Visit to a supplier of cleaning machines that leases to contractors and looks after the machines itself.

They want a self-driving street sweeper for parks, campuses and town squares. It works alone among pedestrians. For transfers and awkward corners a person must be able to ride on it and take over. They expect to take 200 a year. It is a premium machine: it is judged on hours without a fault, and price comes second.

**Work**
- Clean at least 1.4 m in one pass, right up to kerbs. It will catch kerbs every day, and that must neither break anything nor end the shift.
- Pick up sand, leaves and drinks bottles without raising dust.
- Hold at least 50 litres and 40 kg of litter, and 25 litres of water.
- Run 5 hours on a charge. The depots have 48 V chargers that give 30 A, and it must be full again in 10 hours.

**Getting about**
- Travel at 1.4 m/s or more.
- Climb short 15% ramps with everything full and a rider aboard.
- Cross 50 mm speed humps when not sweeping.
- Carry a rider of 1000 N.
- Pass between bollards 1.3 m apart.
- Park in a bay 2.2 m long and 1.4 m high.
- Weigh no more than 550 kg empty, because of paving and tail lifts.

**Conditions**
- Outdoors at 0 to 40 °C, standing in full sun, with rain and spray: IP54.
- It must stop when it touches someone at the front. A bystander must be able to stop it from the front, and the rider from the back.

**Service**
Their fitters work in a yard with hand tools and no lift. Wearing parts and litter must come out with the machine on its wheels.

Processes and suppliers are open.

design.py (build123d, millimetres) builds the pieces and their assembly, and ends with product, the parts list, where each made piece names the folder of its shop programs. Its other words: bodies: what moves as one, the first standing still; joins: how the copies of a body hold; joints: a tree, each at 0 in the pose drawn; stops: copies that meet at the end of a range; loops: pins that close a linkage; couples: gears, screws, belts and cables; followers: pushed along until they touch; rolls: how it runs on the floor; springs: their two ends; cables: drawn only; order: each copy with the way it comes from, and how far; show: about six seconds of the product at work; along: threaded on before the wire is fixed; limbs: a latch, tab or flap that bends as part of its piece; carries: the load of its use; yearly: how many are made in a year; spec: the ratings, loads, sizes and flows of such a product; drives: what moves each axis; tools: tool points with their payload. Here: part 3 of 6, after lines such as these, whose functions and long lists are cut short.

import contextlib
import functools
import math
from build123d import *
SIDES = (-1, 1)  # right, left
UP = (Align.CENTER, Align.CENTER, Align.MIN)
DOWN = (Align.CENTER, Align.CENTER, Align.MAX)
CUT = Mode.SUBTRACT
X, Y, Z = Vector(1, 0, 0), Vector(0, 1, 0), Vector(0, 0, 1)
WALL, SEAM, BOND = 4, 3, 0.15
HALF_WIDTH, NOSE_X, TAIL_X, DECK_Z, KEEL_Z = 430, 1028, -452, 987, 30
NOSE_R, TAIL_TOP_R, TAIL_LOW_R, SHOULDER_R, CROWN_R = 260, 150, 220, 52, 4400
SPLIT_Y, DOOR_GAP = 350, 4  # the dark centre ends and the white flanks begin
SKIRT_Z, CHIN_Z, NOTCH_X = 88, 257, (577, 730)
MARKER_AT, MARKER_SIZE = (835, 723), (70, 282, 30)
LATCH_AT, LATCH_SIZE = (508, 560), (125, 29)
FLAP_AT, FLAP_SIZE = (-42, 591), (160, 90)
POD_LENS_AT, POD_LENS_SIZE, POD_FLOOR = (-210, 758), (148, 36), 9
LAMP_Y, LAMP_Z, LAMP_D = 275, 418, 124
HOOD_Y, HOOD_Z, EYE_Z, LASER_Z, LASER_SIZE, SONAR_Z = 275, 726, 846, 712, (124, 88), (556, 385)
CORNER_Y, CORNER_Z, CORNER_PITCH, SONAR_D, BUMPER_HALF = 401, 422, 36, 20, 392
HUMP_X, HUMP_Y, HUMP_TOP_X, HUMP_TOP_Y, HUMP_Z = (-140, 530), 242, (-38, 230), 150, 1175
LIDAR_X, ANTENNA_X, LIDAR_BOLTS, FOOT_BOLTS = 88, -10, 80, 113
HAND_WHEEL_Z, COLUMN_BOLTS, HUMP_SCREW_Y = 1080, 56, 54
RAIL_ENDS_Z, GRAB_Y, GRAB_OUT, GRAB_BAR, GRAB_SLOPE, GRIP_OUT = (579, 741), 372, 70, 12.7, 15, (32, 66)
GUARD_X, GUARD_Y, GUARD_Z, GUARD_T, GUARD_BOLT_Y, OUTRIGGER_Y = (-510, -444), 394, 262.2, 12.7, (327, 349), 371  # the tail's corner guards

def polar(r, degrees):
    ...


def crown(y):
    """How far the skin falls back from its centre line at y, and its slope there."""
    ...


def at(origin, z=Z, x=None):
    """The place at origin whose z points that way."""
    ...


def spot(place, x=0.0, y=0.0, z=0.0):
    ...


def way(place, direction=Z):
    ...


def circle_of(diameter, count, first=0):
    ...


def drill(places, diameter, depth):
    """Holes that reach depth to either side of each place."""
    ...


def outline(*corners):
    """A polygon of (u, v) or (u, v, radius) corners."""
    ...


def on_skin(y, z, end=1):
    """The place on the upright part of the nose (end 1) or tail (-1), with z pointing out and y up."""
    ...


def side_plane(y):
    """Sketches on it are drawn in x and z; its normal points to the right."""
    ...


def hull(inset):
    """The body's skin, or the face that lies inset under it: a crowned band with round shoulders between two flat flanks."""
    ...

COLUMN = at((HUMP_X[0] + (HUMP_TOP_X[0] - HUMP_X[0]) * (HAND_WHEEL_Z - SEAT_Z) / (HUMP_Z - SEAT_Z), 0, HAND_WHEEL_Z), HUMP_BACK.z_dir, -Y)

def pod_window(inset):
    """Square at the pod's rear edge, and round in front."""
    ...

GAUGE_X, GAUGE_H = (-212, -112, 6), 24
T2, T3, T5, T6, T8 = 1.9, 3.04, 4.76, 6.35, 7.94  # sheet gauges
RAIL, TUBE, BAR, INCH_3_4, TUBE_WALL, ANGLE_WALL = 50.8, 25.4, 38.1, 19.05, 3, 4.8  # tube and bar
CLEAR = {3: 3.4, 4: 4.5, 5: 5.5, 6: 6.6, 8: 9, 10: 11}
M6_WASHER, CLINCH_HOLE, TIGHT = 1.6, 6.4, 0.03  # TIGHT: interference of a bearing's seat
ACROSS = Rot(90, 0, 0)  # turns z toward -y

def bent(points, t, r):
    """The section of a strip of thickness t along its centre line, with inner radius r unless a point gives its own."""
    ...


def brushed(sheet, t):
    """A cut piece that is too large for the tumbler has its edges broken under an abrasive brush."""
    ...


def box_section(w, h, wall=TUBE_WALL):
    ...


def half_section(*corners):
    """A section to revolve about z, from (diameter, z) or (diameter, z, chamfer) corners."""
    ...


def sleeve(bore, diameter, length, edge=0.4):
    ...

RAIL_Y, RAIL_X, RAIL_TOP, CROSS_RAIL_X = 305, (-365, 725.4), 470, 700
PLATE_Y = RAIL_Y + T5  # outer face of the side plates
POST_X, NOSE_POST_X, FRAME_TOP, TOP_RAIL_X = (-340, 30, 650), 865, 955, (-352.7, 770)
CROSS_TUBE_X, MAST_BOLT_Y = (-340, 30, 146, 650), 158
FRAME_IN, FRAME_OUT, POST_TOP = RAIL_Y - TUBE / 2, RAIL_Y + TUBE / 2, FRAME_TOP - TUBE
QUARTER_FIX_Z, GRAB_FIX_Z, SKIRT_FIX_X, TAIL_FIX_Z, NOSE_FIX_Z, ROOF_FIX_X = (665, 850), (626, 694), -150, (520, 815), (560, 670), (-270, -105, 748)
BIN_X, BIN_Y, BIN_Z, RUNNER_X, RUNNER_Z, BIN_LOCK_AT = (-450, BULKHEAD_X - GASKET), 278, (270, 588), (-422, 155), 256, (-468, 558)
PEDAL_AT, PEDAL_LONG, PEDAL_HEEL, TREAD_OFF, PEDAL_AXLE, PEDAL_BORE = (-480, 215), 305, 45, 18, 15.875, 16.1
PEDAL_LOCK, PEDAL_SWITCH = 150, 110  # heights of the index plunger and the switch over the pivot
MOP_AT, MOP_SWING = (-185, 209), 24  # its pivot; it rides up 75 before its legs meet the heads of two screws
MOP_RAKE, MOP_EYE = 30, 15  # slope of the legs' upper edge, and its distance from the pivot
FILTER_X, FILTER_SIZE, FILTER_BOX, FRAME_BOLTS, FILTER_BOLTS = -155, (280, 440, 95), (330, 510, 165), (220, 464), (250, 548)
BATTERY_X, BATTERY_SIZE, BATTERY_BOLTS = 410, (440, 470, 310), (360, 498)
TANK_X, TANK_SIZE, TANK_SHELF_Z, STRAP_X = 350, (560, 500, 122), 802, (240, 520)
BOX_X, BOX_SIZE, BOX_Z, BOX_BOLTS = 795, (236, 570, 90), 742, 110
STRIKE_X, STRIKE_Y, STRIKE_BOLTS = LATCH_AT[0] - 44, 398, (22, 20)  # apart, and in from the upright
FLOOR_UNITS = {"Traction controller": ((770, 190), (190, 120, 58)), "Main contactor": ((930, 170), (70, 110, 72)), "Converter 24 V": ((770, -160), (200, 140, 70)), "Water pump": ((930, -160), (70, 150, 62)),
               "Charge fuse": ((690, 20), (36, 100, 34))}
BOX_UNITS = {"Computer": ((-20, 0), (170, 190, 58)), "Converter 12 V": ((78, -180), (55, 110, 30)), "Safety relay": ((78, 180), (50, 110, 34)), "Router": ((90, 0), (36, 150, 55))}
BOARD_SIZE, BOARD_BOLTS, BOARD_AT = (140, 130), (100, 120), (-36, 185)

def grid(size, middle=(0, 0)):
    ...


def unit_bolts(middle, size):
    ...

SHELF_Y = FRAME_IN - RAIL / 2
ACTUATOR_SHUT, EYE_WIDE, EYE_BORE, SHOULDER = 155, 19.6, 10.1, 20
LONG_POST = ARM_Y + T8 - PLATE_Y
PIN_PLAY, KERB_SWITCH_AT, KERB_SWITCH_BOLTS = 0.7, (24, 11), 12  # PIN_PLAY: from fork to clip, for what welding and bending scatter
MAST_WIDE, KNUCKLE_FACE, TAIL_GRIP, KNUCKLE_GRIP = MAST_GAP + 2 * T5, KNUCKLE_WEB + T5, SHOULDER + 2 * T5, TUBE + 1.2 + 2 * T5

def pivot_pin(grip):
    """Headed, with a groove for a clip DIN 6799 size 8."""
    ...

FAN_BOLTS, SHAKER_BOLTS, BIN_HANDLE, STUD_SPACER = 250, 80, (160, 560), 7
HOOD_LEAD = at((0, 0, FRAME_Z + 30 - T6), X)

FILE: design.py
def make_shaker_motor():
    with BuildPart() as motor:
        Box(SHAKER_BOLTS + 16, 50, 6, align=UP)
        with Locations(Pos(0, 0, 30) * ACROSS):
            Cylinder(25, 110)
        with Locations(at((0, 0, 30), X)):
            Cylinder(8, 34, align=UP)  # socket
        drill([(s * SHAKER_BOLTS / 2, 0) for s in SIDES], CLEAR[5], 8)
    return motor.part


def make_filter_hood():
    (length, width, high), t = FILTER_BOX, T3
    y, foot = width / 2 - t / 2, FRAME_IN - 4
    with BuildPart() as hood:
        extrude(Plane.YZ * bent([(-foot, t / 2), (-y, t / 2), (-y, high - t / 2), (y, high - t / 2), (y, t / 2), (foot, t / 2)], t, 4), length / 2 - t, both=True)
        drill([(0, 0, high)], 110, 2 * t)
        drill([(x, y, high) for x, y in circle_of(FAN_BOLTS, 4, 45)], CLINCH_HOLE, 2 * t)
        drill(grid(FILTER_BOLTS), CLEAR[6], 2 * t)
    return hood.part


def make_filter_hood_end():
    (_, width, high) = FILTER_BOX
    with BuildPart() as end:
        extrude(Plane.YZ * outline((-width / 2, 0), (width / 2, 0), (width / 2, high, 4 + T3), (-width / 2, high, 4 + T3)), T3 / 2, both=True)
        drill([HOOD_LEAD], 12, T3)  # for the shaker's lead
    return end.part


def make_fan_housing():
    with BuildPart() as fan:
        for inset, mode in ((0, Mode.ADD), (3, CUT)):
            with BuildSketch(Plane.XY.offset(inset)):
                Circle(112 - inset)
                with Locations((-95 - inset, 0)):
                    Rectangle(190, 100 - 2 * inset)  # outlet
            extrude(amount=72 - 2 * inset, mode=mode)
        with Locations((-188.5, 0, 0)), GridLocations(0, 9.5, 1, 9):
            Box(3, 2, 72, align=UP)  # finger guard
        with PolarLocations(FAN_BOLTS / 2 - 3, 4, 45):
            Box(24, 22, 5, align=UP)
        with Locations((0, 0, 72)):
            Cylinder(50, 80, align=UP)  # motor
        drill([(0, 0)], 110, 4)
        drill([(0, 0, 90)], 12.1, 30)
        drill(circle_of(FAN_BOLTS, 4, 45), CLEAR[5], 6)
    return fan.part


def make_fan_impeller():
    with BuildPart() as impeller:
        revolve(half_section((0, 52), (30, 52), (30, 62), (190, 62), (190, 65), (12, 65), (12, 119.5), (0, 119.5)), Axis.Z)
        with Locations((0, 0, 8)), PolarLocations(72, 10):
            Box(46, 2, 55, rotation=(0, 0, 35), align=UP)
    return impeller.part


TANK_RIB_Y, TANK_RIB_R, TANK_RIB_OUT, TANK_INLET = 85, 40, 33, (0, 78)
TANK_WALL, TANK_R, FILLER_AT, TANK_OUTLET = 4.5, 22, (60, -190), (235, 32)


def tank_body(inset):
    with BuildPart() as body:
        with Locations((0, 0, TANK_SIZE[2] / 2)):
            Box(*(size - 2 * inset for size in TANK_SIZE))
        fillet(body.edges(), TANK_R - inset)
        with Locations([at((0, s * TANK_RIB_Y, z), X) for s in SIDES for z in (-TANK_RIB_OUT, TANK_SIZE[2] + TANK_RIB_OUT)]):
            Cylinder(TANK_RIB_R + inset, TANK_SIZE[0] + 2, mode=CUT)  # stiffening grooves
    return body.part


def make_water_tank():
    with BuildPart() as tank:
        add(tank_body(0))
        add(tank_body(TANK_WALL), mode=CUT)
        drill([(*FILLER_AT, TANK_SIZE[2])], 50, 10)
        drill([at((TANK_OUTLET[0], -TANK_SIZE[1] / 2, TANK_OUTLET[1]), Y)], 16, 10)
        drill([at((TANK_INLET[0], -TANK_SIZE[1] / 2, TANK_INLET[1]), Y)], 21, 10)
    return tank.part


def make_tank_cap():
    with BuildPart() as cap:
        revolve(half_section((0, 0), (42, 0), (42, -12), (49, -12), (52, -TANK_WALL - 2), (51, -TANK_WALL), (51, 0), (66, 0), (66, 8, 2), (0, 8)), Axis.Z)
    return cap.part


def make_tank_inlet():  # filled by hose through the right door
    with BuildPart() as fitting:
        revolve(half_section((0, -14), (20, -14), (23, -TANK_WALL - 2), (22, -TANK_WALL), (22, 0), (34, 0), (34, 8, 1), (16, 8), (16, 20), (13, 22), (16, 24), (16, 36, 1), (9, 36), (9, 8), (0, 8)), Axis.Z)
    return fitting.part


def make_tank_outlet():  # its pick-up hose, which lies on the tank's floor, is left out
    with BuildPart() as fitting:
        revolve(half_section((5, -14), (15, -14), (18, -TANK_WALL - 2), (17, -TANK_WALL), (17, 0), (24, 0), (24, 5), (8, 5), (8, 20), (5, 20)), Axis.Z)
    return fitting.part


def make_tank_tray():
    x = (TANK_SIZE[0] + T2) / 2
    with BuildPart() as tray:
        extrude(Plane.XZ * bent([(-x, 40), (-x, -T2 / 2), (x, -T2 / 2), (x, 40)], T2, 3), FRAME_IN - 8, both=True)
        drill([(x - TANK_X, s * SHELF_Y) for x in STRAP_X for s in SIDES], CLEAR[6], 2 * T2)
    return tray.part


def make_tank_strap():
    y, top = TANK_SIZE[1] / 2 + T2 / 2, TANK_SIZE[2] + T2 / 2
    with BuildPart() as strap:
        extrude(Plane.YZ * bent([(-FRAME_IN + 8, T2 / 2), (-y, T2 / 2), (-y, top), (y, top), (y, T2 / 2), (FRAME_IN - 8, T2 / 2)], T2, 3), 15, both=True)
        drill([(0, s * SHELF_Y) for s in SIDES], CLEAR[6], 2 * T2)
    return strap.part


# ---------------------------------------------------------------- Pedal and mop
PEDAL_Y, PEDAL_DEEP, PEDAL_RIB_Z, AXLE_PIN_Y = RAIL_Y - 1, 28, PEDAL_LONG - 22, PLATE_Y + 2.6
MAT_SIZE, MAT_Z, MAT_LEAD = (540, 200, 8), 165, (200, 85)
MOP_X, MOP_Z, MOP_WIDE, MOP_LAYER, MOP_SHOULDER = -380, 30, 72, 10, 4
PLUNGER_THREAD, PLUNGER_PIN, PLUNGER_HEX = 26, 8, 8  # the pin stands out, and draws back, by its diameter


def make_pedal():
    """S700MC is bent to an inner radius of twice its thickness. The holes for axle and lock reach into the bends, and are bored afterwards."""
    x, y = TREAD_OFF - T5 / 2, PEDAL_Y - T5 / 2
    with BuildPart() as blank:
        extrude(Plane.XY.offset(-PEDAL_HEEL) * bent([(-PEDAL_DEEP, -y), (x, -y), (x, y), (-PEDAL_DEEP, y)], T5, 2 * T5), PEDAL_LONG + PEDAL_HEEL)
        fillet(blank.edges().filter_by(Axis.Y).group_by(Axis.X)[0], 12)
    with BuildPart() as pedal:
        add(brushed(blank.part, T5))
        drill([at((0, 0, 0), Y)], PEDAL_BORE, RAIL_Y)
        drill([at((0, y, PEDAL_LOCK), Y)], PLUNGER_PIN + 0.1, T5)
        drill([at((x, *MAT_LEAD), X)], 12, T5)
    return pedal.part


def make_pedal_axle():
    """Right through both side plates. A driver on one corner puts 7.3 kN on one end: 37 MPa in shear, 97 MPa in the holes."""
    with BuildPart() as axle:
        Cylinder(PEDAL_AXLE / 2, 2 * (AXLE_PIN_Y + 8))
        drill([at((0, 0, s * AXLE_PIN_Y), X) for s in SIDES], 4, 10)
    return axle.part


def make_presence_mat():
    with BuildPart() as mat:
        with BuildSketch():
            RectangleRounded(*MAT_SIZE[:2], 12)
        extrude(amount=MAT_SIZE[2])
        with Locations((0, 0, MAT_SIZE[2])), GridLocations(0, 20, 1, 9):
            Box(MAT_SIZE[0], 6, 3, mode=CUT)  # for grip
    return mat.part


def make_pedal_switch():
    return pin(12, 36)


def make_pedal_rib():
    """Under the tread's free edge, for a driver who stands on one foot."""
    x, y = TREAD_OFF - T5, PEDAL_Y - T5
    with BuildPart() as rib:
        extrude(outline((-PEDAL_DEEP, -y), (x, -y, 12), (x, y, 12), (-PEDAL_DEEP, y)), T5 / 2, both=True)
    return rib.part


def make_plunger_body():
    with BuildPart() as body:
        shank(16, PLUNGER_THREAD)
        with BuildSketch():
            RegularPolygon(9.5, 6, major_radius=False)
        extrude(amount=PLUNGER_HEX)
        drill([(0, 0)], PLUNGER_PIN + 0.06, 2 * PLUNGER_THREAD)
    return body.part


def make_plunger_pin():
    tip, knob = -PLUNGER_THREAD - PLUNGER_PIN, PLUNGER_HEX + 0.3
    with BuildPart() as plunger:
        revolve(half_section((0, tip), (PLUNGER_PIN, tip, 0.6), (PLUNGER_PIN, knob), (19, knob), (20, knob + 10), (31, knob + 17), (31, knob + 29, 5), (0, knob + 29)), Axis.Z)
    return plunger.part


def make_pedal_buffer():
    with BuildPart() as buffer:
        Cylinder(10, BIN_X[0] - PEDAL_AT[0] - TREAD_OFF, align=UP)
    return buffer.part


def make_mop_bar():
    """Its legs trail from two pivots, so that it lies on the road by its weight and rides over ramps and humps."""
    (x, z), y, rear, front = MOP_AT, PLATE_Y + MOP_SHOULDER / 2, MOP_X - MOP_WIDE / 2, MOP_X + MOP_WIDE / 2
    chin, brow = (spot(Pos(x, z) * Rot(0, 0, MOP_RAKE), MOP_EYE, s * MOP_EYE) for s in SIDES)
    with BuildPart() as bar:
        extrude(Plane.YZ.offset(MOP_X) * bent([(-y, z + 30), (-y, MOP_Z + T3 / 2), (y, MOP_Z + T3 / 2), (y, z + 30)], T3, 4), -MOP_X, both=True)
        with BuildSketch(Plane.XZ):
            add(outline((rear, 0), (front, 0), (front, MOP_Z + 45, 15), (chin.X, chin.Y, 12), (brow.X, brow.Y, 12), (rear, brow.Y - (brow.X - rear) * math.tan(math.radians(MOP_RAKE)), 15)))
            with Locations(MOP_AT):
                Circle(5.1, mode=CUT)
        extrude(amount=2 * y, both=True, mode=Mode.INTERSECT)
    return bar.part


def make_mop_pad():
    with BuildPart() as pad:
        with BuildSketch():
            RectangleRounded(110, 2 * RAIL_Y, 20)
        extrude(amount=-MOP_LAYER)
    return pad.part


def make_mop_cushion():
    return make_mop_pad()


# ---------------------------------------------------------------- Electrics
BOX_LIP, GLAND_X, GLAND_Z, GLAND_SEATS, BREATHER_AT = 22, (-42, 0, 42, 84, -84), 52, 18, (60, -105)
LID_BOLTS = [(s * (BOX_SIZE[0] + BOX_LIP) / 2, y) for s in SIDES for y in (-255, -85, 85, 255)]
LID_FOAM, LID_GAP = 6, 4  # spacers stop the lid when its gasket is squeezed by a third


def make_battery():
    length, width, high = BATTERY_SIZE
    with BuildPart() as battery:
        Box(length, width, high, align=UP)
        fillet(battery.edges().filter_by(Axis.Z), 10)
        Box(length - 30, BATTERY_BOLTS[1] + 26, 4, align=UP)
        drill(grid(BATTERY_BOLTS), CLEAR[8], 5)
        with Locations([at((length / 2, y, 200), X) for y in (70, 110, 150, 190)]):
            Cylinder(13, 16, align=UP)  # the charger's socket, plus, minus, and the data socket
    return battery.part


def flanged_unit(size, ribs=0):
    """A sealed unit with a mounting ear at each end."""
    along = size[0] > size[1]
    with BuildPart() as unit:
        Box(size[0] - 30 * along, size[1] - 30 * (not along), size[2], align=UP)
        fillet(unit.edges().filter_by(Axis.Z), 4)
        if ribs:
            with Locations((0, 0, size[2])), GridLocations(0 if along else (size[0] - 16) / ribs, (size[1] - 16) / ribs if along else 0, 1 if along else ribs, ribs if along else 1):
                Box(size[0] if along else 5, 5 if along else size[1], 16, mode=CUT)
        Box(size[0] - 12 * (not along), size[1] - 12 * along, 4, align=UP)
        drill(unit_bolts((0, 0), size), CLEAR[5], 5)
    return unit.part


def make_traction_controller():
    return flanged_unit(FLOOR_UNITS["Traction controller"][1], 9)


def make_main_contactor():
    return flanged_unit(FLOOR_UNITS["Main contactor"][1])


def make_charge_fuse():
    return flanged_unit(FLOOR_UNITS["Charge fuse"][1])


def make_converter_24_v():
    return flanged_unit(FLOOR_UNITS["Converter 24 V"][1], 7)


def make_water_pump():
    width, length, high = FLOOR_UNITS["Water pump"][1]
    with BuildPart() as pump:
        Box(width - 12, length, 4, align=UP)
        with Locations(Pos(0, 20, 28) * ACROSS):
            Cylinder(25, 76)
        with Locations((0, -38, 0)):
            Box(width, 42, high, align=UP)  # head, with the valve
        drill(unit_bolts((0, 0), (width, length)), CLEAR[5], 5)
    return pump.part


def make_computer():
    return flanged_unit(BOX_UNITS["Computer"][1], 14)


def make_converter_12_v():
    return flanged_unit(BOX_UNITS["Converter 12 V"][1], 4)


def make_safety_relay():
    return flanged_unit(BOX_UNITS["Safety relay"][1])


def make_router():
    return flanged_unit(BOX_UNITS["Router"][1])


def board_bolts(s):
    return grid(BOARD_BOLTS, (BOARD_AT[0], s * BOARD_AT[1]))


def make_brush_board():
    with BuildPart() as board:
        with BuildSketch():
            RectangleRounded(*BOARD_SIZE, 3)
            with Locations(grid(BOARD_BOLTS)):
                Circle(1.6, mode=CUT)
        extrude(amount=1.6)
    return board.part


def make_box_tray():
    (length, width, high), t = BOX_SIZE, T3
    x = length / 2 - t / 2
    with BuildPart() as tray:
        extrude(Plane.XZ * bent([(-x - BOX_LIP - 2, high - t / 2), (-x, high - t / 2), (-x, t / 2), (x, t / 2), (x, high - t / 2), (x + BOX_LIP + 2, high - t / 2)], t, 4), width / 2 - t, both=True)
        drill(grid((BOX_BOLTS, 2 * SHELF_Y)), CLEAR[6], 2 * t)
        drill([p for unit in BOX_UNITS.values() for p in unit_bolts(*unit)] + [(x, y, high) for x, y in LID_BOLTS], CLINCH_HOLE, 2 * t)
        drill([p for s in SIDES for p in board_bolts(s)], 4.2, 2 * t)
        drill([BREATHER_AT], 12, 2 * t)
    return tray.part


def make_box_end():
    length, _, high = BOX_SIZE
    with BuildPart() as end:
        half = [(length / 2, 0, 4 + T3), (length / 2, high - 10, 3), (length / 2 + BOX_LIP, high - 10, 3), (length / 2 + BOX_LIP, high)]  # its ears carry the gasket round the corners
        extrude(Plane.XZ * outline(*half, *[(-x, *rest) for x, *rest in half[::-1]]), T3 / 2, both=True)
        drill([at((x, 0, GLAND_Z), Y) for x in GLAND_X], 32, T3)
    return end.part


def make_box_lid():
    with BuildPart() as lid:
        with BuildSketch():
            RectangleRounded(BOX_SIZE[0] + 2 * BOX_LIP, BOX_SIZE[1] + 8, 5)  # drips fall clear of the ends
            with Locations(LID_BOLTS):
                Circle(CLEAR[5] / 2, mode=CUT)
        extrude(amount=T2)
    return lid.part


def make_lid_gasket():
    with BuildPart() as gasket:
        with BuildSketch():
            RectangleRounded(BOX_SIZE[0] + 2 * BOX_LIP, BOX_SIZE[1] + 8, 5)
            RectangleRounded(BOX_SIZE[0], BOX_SIZE[1] - 20, 5, mode=CUT)
            with Locations(LID_BOLTS):
                Circle(4, mode=CUT)
        extrude(amount=-LID_FOAM)
    return gasket.part


def grommet(hole, bore, t, lip=2):
    rim, face = hole + 2 * lip, t / 2 + 2.5
    with BuildPart() as ring:
        revolve(half_section((bore, -face), (rim, -face, lip / 2), (rim, -t / 2), (hole, -t / 2), (hole, t / 2), (rim, t / 2), (rim, face, lip / 2), (bore, face)), Axis.Z)
    return ring.part


def make_cable_gland():
    """A rubber plate with seven membranes. Each lead pierces one and is gripped by it; the others stay shut."""
    with BuildPart() as gland:
        add(grommet(32, 0, T3))
        drill([(x, y, s * 3.4) for x, y in [(0, 0), *circle_of(GLAND_SEATS, 6)] for s in SIDES], 7, 3)
    return gland.part


def make_breather():
    return grommet(12, 0, T3)


def make_floor_grommet():
    return grommet(50, 45, T8)


def make_hood_grommet():
    return grommet(12, 6, T3, 1)


# ---------------------------------------------------------------- Brackets and hinges behind the shell
HINGE_AT, HINGE_X, DOOR_OPEN = (385, 945), (190, 690), 70
HINGE_GRIP = (TAIL_GRIP, T5 + 1.2 + 2 * T3)  # the front fork alone locates the door; the rear one leaves room for the welder's scatter
STRUT_FOOT_Z, STRUT_HEAD, BRACKET_WIDE = 540, (400, 790), 30
STRUT_X = POST_X[2] + TUBE / 2 + LONG_POST + SHOULDER / 2
DOOR_RIB_X, DOOR_RIB_Z, DOOR_TUBE_WALL = 94, (450, 878), 1.5
LATCH_BEAM_Z = 528  # a second beam, just under the latch, closes the door's frame, so that the gas spring doesn't bow the skin
STRUT_BRACKET_Z = (LATCH_BEAM_Z + INCH_3_4, 905)
MAST_HALF, MAST_TOP_Y, GUSSET_Y, COLUMN_PLATE, COLUMN_NECK, COLUMN_SEAT = 70, 58, 41, (140, 90), 22, -WALL - T5 - T3
FOOT_Y = FRAME_OUT - 15  # middle of the edge brackets' feet


def angle_bracket(reach, slope, foot, hole=CLEAR[6], t=T3, wide=BRACKET_WIDE, holes_z=(0,)):
    """Its leg lies on x = 0 with the screw at the origin; at reach along y its foot turns toward -x, under a panel of that slope."""
    rise = math.tan(math.radians(slope))
    corner = reach - t / 2 / math.cos(math.radians(slope)) - rise * t / 2
    with BuildPart() as bracket:
        extrude(bent([(t / 2, -12), (t / 2, corner), (t / 2 - foot, corner + rise * foot)], t, t), wide / 2, both=True)
        drill([at((0, 0, z), X) for z in holes_z], hole, 2 * t)
    return bracket.part


def edge_bracket(crest, foot=30):
    """Between the frame's outer face and the crowned band, whose inside lies at crest on the centre line."""
    back, slope = crown(FOOT_Y)
    return angle_bracket(crest - back - (FRAME_OUT - FOOT_Y) * math.tan(math.radians(slope)) - 0.05, slope, foot)


def make_side_bracket():
    return angle_bracket(HALF_WIDTH - WALL - RAIL_Y, 0, 38)


def make_nose_bracket():
    return edge_bracket(NOSE_X - WALL - NOSE_POST_X)


def make_tail_bracket():
    with BuildPart() as bracket:
        add(edge_bracket(POST_X[0] - TAIL_X - WALL, 24))
        drill([at((POST_X[0], FRAME_OUT, 0), Z, Y).inverse() * on_skin(FOOT_Y, 0, -1)], 6, 10)
    return bracket.part


def make_roof_bracket():
    return edge_bracket(DECK_Z - WALL - FRAME_TOP + TUBE / 2)


def make_strut_bracket():
    """The front upright of a door's frame. Turned over, its second hole serves the other door."""
    low, top = STRUT_BRACKET_Z
    return angle_bracket(HALF_WIDTH - WALL - STRUT_HEAD[0], 0, 40, 8, T5, top - low, [s * (STRUT_HEAD[1] - (low + top) / 2) for s in SIDES])


def make_chin_strap():
    with BuildPart() as strap:
        with BuildSketch():
            RectangleRounded(36, 130, 5)
        extrude(amount=-T3)
    return strap.part


def make_hinge_hook():
    (y, z) = HINGE_AT
    with BuildPart() as hook:
        extrude(Plane.YZ * outline((FRAME_IN, POST_TOP), (FRAME_IN, 872, 20), (y + 11, 872, 20), (y + 11, z + 11, 10), (y - 11, z + 11, 10), (y - 11, 896, 8), (FRAME_OUT, 896, 8), (FRAME_OUT, POST_TOP)), T5 / 2, both=True)
        drill([at((0, y, z), X)], 10, T5)
    return hook.part


def make_hinge_lug():
    """Two of them stand on the door's beam at each hinge."""
    (y, z), beam = HINGE_AT, DOOR_RIB_Z[1] + INCH_3_4
    inner, outer = HALF_WIDTH - WALL - INCH_3_4 + 2, HALF_WIDTH - WALL - 2
    with BuildPart() as lug:
        extrude(Plane.YZ * outline((inner, beam), (outer, beam), (outer, z - 23, 15), (y + 7, z + 12, 10), (y - 12, z + 12, 10), (y - 12, z - 10, 10), (inner, z - 32, 10)), T3 / 2, both=True)
        drill([at((0, y, z), X)], 10.3, T3)
    return lug.part


def make_hinge_pin():
    return pivot_pin(HINGE_GRIP[1])

def make_latch_strike():
    with BuildPart() as strike:
        extrude(Plane.YZ * bent([(0, 58), (0, T3 / 2), (STRIKE_BOLTS[1] + 14, T3 / 2)], T3, T3), 22, both=True)
        fillet(strike.edges().filter_by(Axis.Y).group_by(Axis.Z)[-1], 8)
        with BuildSketch(), Locations([(k * STRIKE_BOLTS[0] / 2, STRIKE_BOLTS[1]) for k in SIDES]):
            SlotCenterToCenter(5, CLEAR[6], rotation=90)  # sets the door flush
        extrude(amount=T3, mode=CUT)
    return strike.part


def door_tube(length):
    with BuildPart() as tube:
        extrude(box_section(INCH_3_4, INCH_3_4, DOOR_TUBE_WALL), length)
    return tube.part


def make_door_beam():
    return door_tube(STRUT_X + SHOULDER / 2 - DOOR_RIB_X + INCH_3_4 / 2)


def make_door_rib():
    return door_tube(DOOR_RIB_Z[1] - DOOR_RIB_Z[0])


def make_rail_bracket():
    """From behind the grab rail to the back of the rear post: a pull of 1000 N gives 80 MPa, and none in the skin. Drawn for the left side."""
    seat, middle = on_skin(GRAB_Y, 0, -1) * Pos(0, 0, -WALL - BOND - T5 / 2), sum(RAIL_ENDS_Z) / 2
    toe, heel, x = spot(seat, -9), spot(seat, 28), POST_X[0] - (TUBE + T5) / 2
    with BuildPart() as bracket:
        extrude(bent([(toe.X, toe.Y), (heel.X, heel.Y), (x, heel.Y), (x, RAIL_Y - 12)], T5, T5), RAIL_ENDS_Z[1] - middle + 18, both=True)
        drill([Pos(0, 0, z - middle) * seat for z in RAIL_ENDS_Z] + [at((x, RAIL_Y, z - middle), X) for z in GRAB_FIX_Z], CLEAR[6], T5)
    return bracket.part


def make_column_plate():
    with BuildPart() as plate:
        Box(*COLUMN_PLATE, T3, align=UP)
        drill([(0, 0)], COLUMN_NECK + 0.3, 2 * T3)
        drill(circle_of(COLUMN_BOLTS, 4, 45) + [(s * HUMP_SCREW_Y, 0) for s in SIDES], CLEAR[6], 2 * T3)
    return plate.part


def make_column_pad():
    with BuildPart() as pad:
        with BuildSketch():
            RectangleRounded(22, 44, 3)
        extrude(amount=-T5)
        drill([(0, 0)], 6, 2 * T5)
    return pad.part


def make_column_gusset():
    """From the column's plate to the underside of the sensor mast's top."""
    low, high = (spot(COLUMN, 0, s * COLUMN_PLATE[1] / 2, COLUMN_SEAT) for s in SIDES)
    top = HUMP_Z - WALL - T3
    with BuildPart() as gusset:
        extrude(Plane.XZ * outline((low.X, low.Z), (LIDAR_X + MAST_HALF, top - 25, 6), (LIDAR_X + MAST_HALF, top), (LIDAR_X - MAST_HALF, top), (high.X, high.Z)), T3 / 2, both=True)
    return gusset.part


def make_sensor_mast():
    t, high = T3, HUMP_Z - WALL - FRAME_TOP
    with BuildPart() as mast:
        extrude(Plane.YZ * bent([(-MAST_BOLT_Y - 16, t / 2), (-138, t / 2), (-MAST_TOP_Y, high - t / 2), (MAST_TOP_Y, high - t / 2), (138, t / 2), (MAST_BOLT_Y + 16, t / 2)], t, 4), MAST_HALF, both=True)
        drill(grid((CROSS_TUBE_X[2] - CROSS_TUBE_X[1], 2 * MAST_BOLT_Y)), CLEAR[6], 2 * t)
        drill([(x, y, high) for x, y in circle_of(FOOT_BOLTS, 3)], 4, 2 * t)
        drill([(0, 0, high)], 40, 2 * t)
    return mast.part


# ---------------------------------------------------------------- Lamps, sensors and fittings
LIDAR_D, LIDAR_FOOT, LIDAR_BANDS = 103, 12, (16, 57, 73)
HAND_WHEEL_R, HAND_WHEEL_OUT, POCKET_DEEP, FLAP_PIN_IN = 116, 106, 56, 5
EYE_LEAN = math.degrees(math.asin((EYE_Z - DECK_Z + NOSE_R) / NOSE_R))
NOSE_EYE = Pos(NOSE_X - NOSE_R + polar(NOSE_R, EYE_LEAN)[0], 0, EYE_Z) * at((0, 0, 0), X, Y)


def make_lidar_foot():
    with BuildPart() as foot:
        revolve(half_section((14, 0), (FOOT_BOLTS + 10, 0, 0.5), (FOOT_BOLTS + 10, LIDAR_FOOT, 1), (14, LIDAR_FOOT)), Axis.Z)
        drill(circle_of(FOOT_BOLTS, 3), CLEAR[4], 2 * LIDAR_FOOT)
        drill(circle_of(LIDAR_BOLTS, 3), CLEAR[6], 2 * LIDAR_FOOT)
    return foot.part


def lidar_band(z0, z1, d):
    with BuildPart() as band:
        revolve(half_section((0, z0), (d, z0, 1), (d, z1, 1), (0, z1)), Axis.Z)
    return band.part


def make_lidar_base():
    with BuildPart() as base:
        add(lidar_band(0, LIDAR_BANDS[0], LIDAR_D))
        drill(circle_of(LIDAR_BOLTS, 3), 6, 13)
    return base.part


def make_lidar_window():
    return lidar_band(*LIDAR_BANDS[:2], LIDAR_D - 2)


def make_lidar_cap():
    return lidar_band(*LIDAR_BANDS[1:], LIDAR_D)


def make_antenna():
    with BuildPart() as antenna:
        with BuildSketch():
            RectangleRounded(70, 62, 14)
        extrude(amount=27)
        fillet(antenna.edges().group_by(Axis.Z)[-1], 10)
        with Locations([(4, s * 31, 12) for s in SIDES]):
            Box(40, 3, 3, mode=CUT)
        Cylinder(7, 12, align=DOWN)
    return antenna.part


def make_depth_camera():
    with BuildPart() as camera:
        with BuildSketch():
            RectangleRounded(92, 26, 7)
        extrude(amount=5)
        with Locations([(x, 0, 5) for x in (-32, -12, 32)]):
            Cylinder(6, 2, mode=CUT)
        Cylinder(7, 14, align=DOWN)
    return camera.part


def make_driving_recorder():
    """It looks out through a slot beside the depth camera."""
    with BuildPart() as recorder:
        with BuildSketch():
            SlotOverall(44, 13)
        extrude(amount=2.5)
        with BuildSketch(Plane.XY.offset(1)):
            SlotOverall(40, 9)
        extrude(amount=2, mode=CUT)
        Cylinder(3.9, 14, align=DOWN)
    return recorder.part


def make_column_unit():
    with BuildPart() as unit:
        revolve(half_section((0, -72), (72, -72, 3), (72, COLUMN_SEAT), (COLUMN_NECK, COLUMN_SEAT), (COLUMN_NECK, 30, 1), (17.1, 30), (17.1, -40), (0, -40)), Axis.Z)
        drill(circle_of(COLUMN_BOLTS, 4, 45), 6, 16 - COLUMN_SEAT)
    return unit.part


def make_column_shaft():
    with BuildPart() as shaft:
        revolve(half_section((0, -39.5), (17, -39.5), (17, 72), (8, 72), (8, 52), (0, 52)), Axis.Z)
        with Locations((8.5, 0, 60)):
            Box(4, 20, 24, mode=CUT)
    return shaft.part


def make_hand_wheel():
    with BuildPart() as wheel:
        revolve(half_section((0, 48), (50, 48), (76, 66), (76, 84, 4), (30, 84), (30, 73), (0, 73)), Axis.Z)
        for turn in (0, 180, 90):
            with BuildSketch(Plane.XZ.rotated((0, 0, turn))):
                Polygon((20, 57), (HAND_WHEEL_R - 2, HAND_WHEEL_OUT - 5), (HAND_WHEEL_R - 2, HAND_WHEEL_OUT + 5), (20, 71), align=None)
            extrude(amount=13, both=True)
        with BuildSketch(Plane.YZ):
            with Locations((-HAND_WHEEL_R, HAND_WHEEL_OUT)):
                Circle(14)
        revolve(axis=Axis.Z)
        with BuildSketch(Plane.XY.offset(48)):
            Circle(8.5)
            split(bisect_by=Plane.YZ.offset(6.5), keep=Keep.BOTTOM)
        extrude(amount=24, mode=CUT)
        drill([(0, 0, 75)], CLEAR[8], 5)
    return wheel.part


def stop_body(collar, high):
    """For a 22 mm panel hole."""
    with BuildPart() as body:
        revolve(half_section((0, -42), (22, -42), (22, 0), (collar, 0), (collar, high, 1), (0, high)), Axis.Z)
    return body.part


def stop_head(d, z0, z1):
    with BuildPart() as head:
        revolve(Plane.XZ * outline((0, z0), (d / 2, z0, 2), (d / 2, z1, 6), (0, z1 + 1)), Axis.Z)
    return head.part


def make_front_stop_body():
    return stop_body(56, 20)


def make_front_stop_head():
    return stop_head(58, 20, 39)


def make_rear_stop_body():
    return stop_body(46, 6)


def make_rear_stop_head():
    return stop_head(28, 6, 30)


def make_drive_lever():
    with BuildPart() as lever:
        add(stop_body(44, 5))
        revolve(Plane.XZ * outline((0, 5), (18, 5), (6, 28), (6, 36), (14, 44, 4), (14, 72, 10), (0, 72)), Axis.Z)
    return lever.part


def make_key_switch():
    with BuildPart() as switch:
        add(stop_body(30, 10))
        extrude(Plane.XZ * outline((-4, 10), (4, 10), (12, 22, 3), (12, 36, 6), (-12, 36, 6), (-12, 22, 3)), 1.5, both=True)
    return switch.part


def make_tail_lamp():
    with BuildPart() as lamp:
        with BuildSketch():
            SlotOverall(120, 34, rotation=90)
        extrude(amount=9)
        fillet(lamp.edges().group_by(Axis.Z)[-1], 4)
        Cylinder(SONAR_D / 2 - 0.1, 22, align=DOWN)
    return lamp.part


def make_sounder():
    with BuildPart() as sounder:
        revolve(half_section((0, -22), (SONAR_D - 0.2, -22), (SONAR_D - 0.2, 0), (42, 0), (42, 12, 2), (14, 12), (8, 6), (0, 6)), Axis.Z)
    return sounder.part


def make_stop_nut():
    return sleeve(22, 30, 6)


def make_headlamp():
    with BuildPart() as lamp:
        revolve(half_section((0, -34), (90, -34), (LAMP_D - 10, -12), (LAMP_D - 10, 0), (LAMP_D, 0), (LAMP_D, 2, 1), (LAMP_D - 14, 2), (LAMP_D - 18, -8), (70, -24), (0, -24)), Axis.Z)
    return lamp.part


def make_headlamp_lens():
    with BuildPart() as lens:
        revolve(Plane.XZ * outline((0, -24), (35, -24), (33, -12, 10), (0, -8)), Axis.Z)
    return lens.part


def make_sonar():
    with BuildPart() as sonar:
        revolve(half_section((0, -22), (SONAR_D - 0.2, -22), (SONAR_D - 0.2, 0), (SONAR_D + 3, 0), (SONAR_D + 3, 1.5, 0.7), (15, 1.5), (15, 1), (0, 1)), Axis.Z)
    return sonar.part


def make_camera():
    with BuildPart() as camera:
        revolve(half_section((0, -22), (SONAR_D - 0.2, -22), (SONAR_D - 0.2, 0), (SONAR_D + 3, 0), (SONAR_D + 3, 3, 1), (12, 3), (8, 1.5), (0, 2.5)), Axis.Z)
    return camera.part


HOOD_FACE = Pos(0, -4, 21) * Rot(32, 0, 0)  # looks down at the road


def make_sonar_hood():
    with BuildPart() as hood:
        with BuildSketch(Plane.XY.offset(-4)):
            RectangleRounded(104, 52, 20)
        with BuildSketch(Plane(HOOD_FACE)):
            RectangleRounded(74, 32, 14)
        loft()
        fillet(hood.faces().sort_by(Axis.Z)[-1].edges(), 3)
        add(hull(0).moved(on_skin(HOOD_Y, HOOD_Z).inverse()), mode=CUT)
        drill([HOOD_FACE], SONAR_D, 24)
        drill([(0, 0, 0)], SONAR_D + 6, 8)
    return hood.part


def make_camera_hood():
    with BuildPart() as hood:
        revolve(Plane.XZ * outline((SONAR_D / 2, -16), (24, -16), (16, 16, 3), (SONAR_D / 2, 16)), Axis.Z)
        add(hull(0).moved(NOSE_EYE.inverse()), mode=CUT)
    return hood.part


def make_outrigger():
    with BuildPart() as tube:
        extrude(side_plane(OUTRIGGER_Y) * box_section(BAR, TUBE), OUTRIGGER_Y - PLATE_Y)
        drill([(0, y, TUBE / 2) for y in GUARD_BOLT_Y], 6, 6)
    return tube.part


def make_corner_guard():
    """It meets a wall before the shell does."""
    (rear, front), inner, neck = GUARD_X, PLATE_Y + 5, PEDAL_AT[0] + BAR / 2
    with BuildPart() as guard:
        extrude(outline((rear, inner, 5), (neck, inner, 5), (neck, SPLIT_Y, 10), (front, SPLIT_Y + 14, 8), (front, GUARD_Y, 8), (rear, GUARD_Y, 28)), GUARD_T / 2, both=True)
        drill([(PEDAL_AT[0], y) for y in GUARD_BOLT_Y], CLEAR[6], GUARD_T)
    return guard.part


RAIL_ARM = Pos(0, -1.5) * Rot(-GRAB_SLOPE, 0, 0)  # from its screw


def make_rail_arm():
    half, long, skew = GRAB_BAR / 2, GRAB_OUT / math.cos(math.radians(GRAB_SLOPE)), GRAB_BAR / 2 * math.tan(math.radians(GRAB_SLOPE))
    with BuildPart() as arm:
        extrude(Plane.YZ * outline((-half, -skew), (half, skew), (half, long + skew), (-half, long - skew)), half, both=True)
        drill([RAIL_ARM.inverse()], 6, 11)
    return arm.part


def make_grab_rail():
    """A flat grip between the two arms, drawn from the lower one's screw."""
    (near, far), rise, half = GRIP_OUT, math.tan(math.radians(GRAB_SLOPE)), GRAB_BAR / 2 / math.cos(math.radians(GRAB_SLOPE))
    low, top = RAIL_ARM.position.Y + half, RAIL_ARM.position.Y + RAIL_ENDS_Z[1] - RAIL_ENDS_Z[0] - half
    with BuildPart() as grip:
        extrude(Plane.YZ * outline((low + rise * near, near), (top + rise * near, near), (top + rise * far, far), (low + rise * far, far)), T5 / 2, both=True)
    return grip.part


def make_laser_pocket():
    width, high = LASER_SIZE
    with BuildPart() as pocket:
        with BuildSketch(Plane.XY.offset(2)):
            RectangleRounded(width + 26, high + 26, 10)
        extrude(amount=-16)
        add(hull(WALL).moved(on_skin(0, LASER_Z).inverse()), mode=Mode.INTERSECT)
        for grow, deep, mode in ((3, POCKET_DEEP + 3, Mode.ADD), (0, POCKET_DEEP, CUT)):
            with BuildSketch(Plane.XY.offset(-12 if grow else 2)):
                RectangleRounded(width + 2 * grow, high + 2 * grow, 6 + grow)
            extrude(amount=-deep - (-12 if grow else 2), mode=mode)
        drill([(0, 0, -POCKET_DEEP)], 14, 5)
    return pocket.part


def make_front_laser():
    with BuildPart() as laser:
        with BuildSketch():
            RectangleRounded(70, 52, 8)
        extrude(amount=16)
        with Locations((0, 0, 16)):
            Cone(20, 16, 8, align=UP)
        Cylinder(7, 10, align=DOWN)
    return laser.part


def make_bumper_strip():
    with BuildPart() as strip:
        with Locations((NOSE_X, 0, CHIN_Z)):
            Box(120, 2 * BUMPER_HALF, 17, align=UP)
        add(hull(-9), mode=Mode.INTERSECT)
        add(hull(0), mode=CUT)
    return strip.part


def make_marker_lens():
    with BuildPart() as lens:
        with BuildSketch():
            RectangleRounded(MARKER_SIZE[0] - 0.6, MARKER_SIZE[1] - 0.6, MARKER_SIZE[2] - 0.3)
        extrude(amount=-WALL)
    return lens.part


def lamp_plate(width, high):
    with BuildPart() as lamp:
        with BuildSketch():
            RectangleRounded(width, high, 20)
        extrude(amount=-8)
    return lamp.part


def make_marker_lamp():
    return lamp_plate(MARKER_SIZE[0] + 14, MARKER_SIZE[1] + 12)


def make_pod_lens():
    with BuildPart() as lens:
        extrude(pod_window(0.3), -WALL)
    return lens.part


def make_pod_lamp():
    return lamp_plate(POD_LENS_SIZE[0] + 8, POD_LENS_SIZE[1] + 24)


def make_charge_gauge():
    with BuildPart() as gauge:
        with BuildSketch():
            with GridLocations((GAUGE_X[1] - GAUGE_X[0]) / 6, 0, 6, 1):
                Polygon((-12, GAUGE_H / 2), (2, -GAUGE_H / 2), (12, -GAUGE_H / 2), (-2, GAUGE_H / 2), align=None)
        extrude(amount=3)
        Box(GAUGE_X[1] - GAUGE_X[0] - 12, 5, 1, align=UP)
        Cylinder(4.9, 10, align=DOWN)
    return gauge.part


def make_gauge_lens():
    with BuildPart() as lens:
        half = (GAUGE_X[2] - GAUGE_X[1]) / 2
        extrude(outline((-half - 3, GAUGE_H / 2), (-half + 11, -GAUGE_H / 2), (half, -GAUGE_H / 2), (half - 14, GAUGE_H / 2)), 1.5, both=True)
    return lens.part


def make_latch_body():
    with BuildPart() as latch:
        with BuildSketch():
            RectangleRounded(*LATCH_SIZE, 4)
        extrude(amount=3)
        with BuildSketch():
            RectangleRounded(LATCH_SIZE[0] - 6.4, LATCH_SIZE[1] - 6.4, 4)
        extrude(amount=-18)
        with Locations((14, 0, 3)):
            Box(80, 16, 12, mode=CUT)  # finger well
        drill([(STRIKE_X - LATCH_AT[0], 0)], 16.1, 20)
    return latch.part


TONGUE_Z = STRIKE_Y - T3 / 2 - HALF_WIDTH


def make_latch_barrel():
    with BuildPart() as barrel:
        revolve(half_section((0, 5), (0, TONGUE_Z), (16, TONGUE_Z), (16, -20), (19, -20), (19, -18.1), (16, -18.1), (16, 3.1), (21, 3.1), (21, 5, 0.6)), Axis.Z)
        with Locations((0, 0, 5)):
            Box(2, 10, 8, mode=CUT)
    return barrel.part


def make_latch_tongue():
    with BuildPart() as tongue:
        with BuildSketch(Plane.XY.offset(TONGUE_Z)):
            with Locations((0, -15)):
                SlotCenterToCenter(30, 20, rotation=90)
        extrude(amount=-3)
    return tongue.part


FLAP_HINGE = (FLAP_PIN_IN - FLAP_SIZE[0] / 2, -WALL)
FLAP_KNUCKLE, FLAP_MAGNET = FLAP_SIZE[1] - 24, (52, 9, -WALL)


def make_charge_pocket():
    width, high = FLAP_SIZE
    with BuildPart() as pocket:
        with BuildSketch(Plane.XY.offset(-WALL)):
            RectangleRounded(width + 20, high + 20, 10)
        extrude(amount=-3)
        with BuildSketch(Plane.XY.offset(-WALL)):
            RectangleRounded(width + 6, high + 6, 8)
        extrude(amount=-POCKET_DEEP)
        with BuildSketch(Plane.XY.offset(-WALL)):
            RectangleRounded(width, high, 6)
        extrude(amount=3 - POCKET_DEEP, mode=CUT)
        with Locations((width / 2 - 16, 0, -WALL)):
            Box(34, 30, POCKET_DEEP, align=DOWN)  # the flap shuts on this post
        for s in SIDES:
            with Locations((FLAP_HINGE[0], s * (FLAP_KNUCKLE / 2 + 4.3), -6.5)):
                Box(9, 8, 13)
                with Locations((-2, s * 3, -4)):
                    Box(13, 14, 5)
        drill([at((FLAP_HINGE[0], 0, FLAP_HINGE[1]), Y)], 3.1, high)
        drill([(0, 0, -POCKET_DEEP)], 32, 8)
        drill([FLAP_MAGNET], 6.1, 3)
    return pocket.part


def make_charge_flap():
    width, high = FLAP_SIZE
    with BuildPart() as flap:
        extrude(outline((FLAP_HINGE[0], -FLAP_KNUCKLE / 2), (FLAP_HINGE[0] + 7, -FLAP_KNUCKLE / 2), (FLAP_HINGE[0] + 7, 1 - high / 2, 3), (width / 2 - 22, 1 - high / 2, 3), (width / 2 - 22, high / 2 - 1, 3),
                        (FLAP_HINGE[0] + 7, high / 2 - 1, 3), (FLAP_HINGE[0] + 7, FLAP_KNUCKLE / 2), (FLAP_HINGE[0], FLAP_KNUCKLE / 2)), -WALL)
        with Locations(at((FLAP_HINGE[0], 0, FLAP_HINGE[1]), Y)):
            Cylinder(WALL, FLAP_KNUCKLE)
            Cylinder(1.65, high, mode=CUT)
        drill([(width / 2 - 34, 0, 0)], 8, 2)
        drill([FLAP_MAGNET], 6.1, 3)
    return flap.part


def make_charge_socket():
    with BuildPart() as socket:
        revolve(half_section((0, -20), (31.8, -20), (31.8, 0), (48, 0), (48, 22, 2), (38, 22), (38, 6), (0, 6)), Axis.Z)
    return socket.part


# ---------------------------------------------------------------- Standard parts
CAP_HEAD = {3: (5.5, 2.5), 4: (7, 3), 5: (8.5, 4), 6: (10, 5), 8: (13, 6), 10: (16, 8)}  # diameter, key
BUTTON_HEAD = {4: (7.6, 2.2, 2.5), 6: (10.5, 3.3, 4)}  # diameter, height, key


def shank(d, length):
    revolve(half_section((0, 0), (0, -length), (d, -length, 0.1 * d), (d, 0)), Axis.Z)


def hex_socket(key, top, depth):
    with BuildSketch(Plane.XY.offset(top)) as socket:
        RegularPolygon(key / 2, 6, major_radius=False)
    extrude(socket.sketch, -depth, mode=CUT)


def cap_screw(d, length):
    with BuildPart() as screw:
        revolve(half_section((0, 0), (CAP_HEAD[d][0], 0), (CAP_HEAD[d][0], d, 0.1 * d), (0, d)), Axis.Z)
        shank(d, length)
        hex_socket(CAP_HEAD[d][1], d, 0.55 * d)
    return screw.part


def button_screw(d, length):
    across, high, key = BUTTON_HEAD[d]
    with BuildPart() as screw:
        revolve(half_section((0, 0), (across, 0), (across, 0.15 * high), (0.8 * across, 0.65 * high), (1.2 * key, high), (0, high)), Axis.Z)
        shank(d, length)
        hex_socket(key, high, 0.6 * high)
    return screw.part


def make_grub_screw():
    with BuildPart() as screw:
        shank(6, 5)
        hex_socket(3, 0, 2)
    return screw.part


def hex_bolt(length):  # M10
    with BuildPart() as bolt:
        with BuildSketch():
            RegularPolygon(8, 6, major_radius=False)
        extrude(amount=6.4)
        shank(10, length)
    return bolt.part


def shoulder_screw(shoulder):
    with BuildPart() as screw:
        revolve(half_section((0, 7), (0, -shoulder - 11), (8, -shoulder - 11, 0.8), (8, -shoulder), (9.98, -shoulder), (9.98, 0), (16, 0), (16, 7, 0.6)), Axis.Z)
        hex_socket(5, 7, 4)
    return screw.part


def star_knob(d, length, shoulder=0):
    with BuildPart() as knob:
        revolve(half_section((0, 0), (16, 0), (16, 10), (32, 12), (32, 20, 2), (0, 20)), Axis.Z)
        with PolarLocations(18, 6):
            Cylinder(5, 50, mode=CUT)
        shank(d, shoulder + length)
        if shoulder:
            Cylinder(4.99, shoulder, align=DOWN)
    return knob.part


def make_bail_screw():
    with BuildPart() as screw:
        revolve(half_section((0, 0), (22, 0), (22, 4.5, 1), (0, 4.5)), Axis.Z)  # with its bail folded flat
        shank(6, 14)
    return screw.part


def washer(bore, diameter, thick):
    with BuildPart() as part:
        Cylinder(diameter / 2, thick, align=UP)
        Cylinder(bore / 2, thick, align=UP, mode=CUT)
    return part.part


def pin(d, length):  # spring pins are drawn solid, at the size that their holes close them to
    with BuildPart() as part:
        revolve(half_section((0, 0), (d, 0, 0.1 * d), (d, length, 0.1 * d), (0, length)), Axis.Z)
    return part.part


def make_clinch_nut():
    with BuildPart() as nut:
        revolve(half_section((5, -0.9), (CLINCH_HOLE, -0.9), (CLINCH_HOLE, 0), (8.7, 0), (8.7, 2), (5, 2)), Axis.Z)
    return nut.part


def thin_nut(d, flats, high):
    with BuildPart() as nut:
        with BuildSketch():
            RegularPolygon(flats / 2, 6, major_radius=False)
            Circle(d / 2, mode=CUT)
        extrude(amount=high)
    return nut.part


def make_e_clip():
    with BuildPart() as clip:
        add(washer(8, 16, 1))
        extrude(outline((0, -3.3), (3, -3.3), (9, -5), (9, 5), (3, 3.3), (0, 3.3)), 1, mode=CUT)
    return clip.part


# ---------------------------------------------------------------- How it goes together
PLACES, LEADS, BODIES, STEPS = {}, {}, {"chassis": []}, [[]]
JOINS, JOINTS, LOOPS, STOPS, DRIVES, COUPLES, SPRINGS, WHEELS, LIMBS, FOLLOWERS = ([] for _ in range(10))
SIDE = {-1: "right", 1: "left"}
HERE = Location()


def triple(v):
    return [round(c, 4) + 0.0 for c in Vector(v)]


def copy(piece, place=HERE, body="chassis"):
    PLACES.setdefault(piece, []).append(place)
    BODIES.setdefault(body, []).append(name := f"{piece}-{len(PLACES[piece])}")
    return name


def step(names, side=None, travel=0, **words):
    STEPS[-1].append({"put": list(names), **({"from": triple(side), "travel": travel} if side else {}), **words})
    return names


def join(name, kind, *others):
    JOINS.extend([name, other, kind] for other in others)


def fit(piece, place=HERE, side=None, travel=60, body="chassis", **joins):
    """One copy comes to its place from that side, and is joined to the copies named under weld, glue, press or clamp."""
    name, = step([copy(piece, place, body)], side, travel)
    for kind, others in joins.items():
        join(name, kind, *([others] if isinstance(others, str) else others))
    return name


def unit(side, travel, *parts):
    """The parts of a bought unit, each as (piece, place, body), go in together."""
    return step([copy(*part) for part in parts], side, travel)


def screws(piece, places, body="chassis", travel=40):
    return step([copy(piece, place, body) for place in places], way(places[0]), travel)


@contextlib.contextmanager
def bench(group, side, travel, **words):
    """What is fitted within is built aside, and then goes in as one."""
    STEPS.append([])
    yield
    steps = STEPS.pop()
    STEPS[-1].append({"group": group, "steps": steps})
    step(["@" + group], side, travel, **words)


def hinge(name, on, moves, origin, axis, span=None, kind="hinge", **words):
    JOINTS.append({"name": name, "type": kind, "on": on, "moves": moves, "at": triple(origin), "axis": triple(axis), **({"range": list(span)} if span else {}), **words})


def drive(joint, by, rated, peak, speed, **words):
    DRIVES.append({"joint": joint, "by": list(by), "rated": rated, "peak": peak, "speed": speed, **words})


def flipped(inward):
    """Flat pieces serve the other side turned over."""
    return Rot(0 if inward > 0 else 180, 0, 0)


def reached(piece, place, travel, route, body="chassis"):
    """Fitted within the shell: route gives the further moves from a point to the outside."""
    out = way(place) * travel
    name, = step([copy(piece, place, body)], path=[triple(move) for move in (out, *route(place.position + out))])
    return name


def by_bin_mouth(p):
    return [move for move in (Z * (550 - p.Z), X * min(100 - p.X, 0), Y * -p.Y, X * -800) if move.length > 1]


def by_brush_notch(p):
    return [Y * (math.copysign(358, p.Y) - p.Y), X * (845 - p.X), Z * (345 - p.Z), X * 58, Z * -107, Y * math.copysign(220, p.Y)]


def pinned(piece, place, grip, body, route=None):
    """A headed pin from the side that place points to, and its clip."""
    name = reached(piece, place, grip + 8, route, body) if route else fit(piece, place, way(place), grip + 8, body)
    fit("Pin clip", place * Pos(0, 0, -grip - PIN_PLAY - 1.05), way(place, -X), 14, body, snap=name)
    return name


def slot_pin(name, eye_at, out, x):
    """Its head rides on a slotted plate on the side out; it passes through the slot and the actuator's eye."""
    place = at(eye_at + out * (SHOULDER / 2 + T8), out, x)
    pin_copy = fit("Tail pin", place, body=name + " rod", side=out, travel=TAIL_GRIP + 8)
    return pin_copy, place


def clip_slot_pin(name, pin_copy, place):
    fit("Pin washer", place * Pos(0, 0, -SHOULDER - T8 - 2.1), -way(place), 10, name + " rod")
    fit("Pin clip", place * Pos(0, 0, -TAIL_GRIP - PIN_PLAY - 1.05), way(place, -X), 14, name + " rod", snap=pin_copy)


def hook_spring(rear, front, bodies):
    spring, = step([copy("Swing spring", at(rear, front - rear, (front - rear).cross(Z).cross(front - rear)), bodies[0])], -Z, 60)
    SPRINGS.append({"copy": spring, "from": [bodies[0], triple(rear)], "to": [bodies[1], triple(front)]})


def telescope(name, pieces, base, anchor, lever, eye_at, pivot, axis, angles, toward):
    """An actuator or strut from anchor on the base to the eye of a lever, which turns through angles about pivot. Gives its two parts."""
    run = eye_at - anchor
    across = run.cross(axis).normalized()
    place = at(anchor, run, across * -math.copysign(1, across.dot(toward)))
    reach = sorted((pivot + (eye_at - pivot).rotate(Axis((0, 0, 0), axis), a) - anchor).length - run.length for a in angles)
    hinge(name + " swivel", base, name + " case", anchor, axis)
    hinge(name, name + " case", name + " rod", anchor, run.normalized(), [math.trunc(100 * r) / 100 for r in reach], "slide")
    LOOPS.append({"between": [name + " rod", lever], "at": triple(eye_at), "axis": triple(axis)})
    return (pieces[0], place, name + " case"), (pieces[1], place * Pos(0, 0, run.length), name + " rod")


def actuator(name, *linkage, side, travel):
    parts = unit(side, travel, *telescope(name, ("Actuator housing", "Actuator rod"), *linkage))
    drive(name, parts, 1500, 1500, 8)
    LEADS[name] = PLACES["Actuator housing"][-1]


def ball_bearing(size, place, side, inner_body, outer_body):
    return unit(side, 30, (f"Bearing {size} inner ring", place, inner_body), (f"Bearing {size} outer ring", place, outer_body))
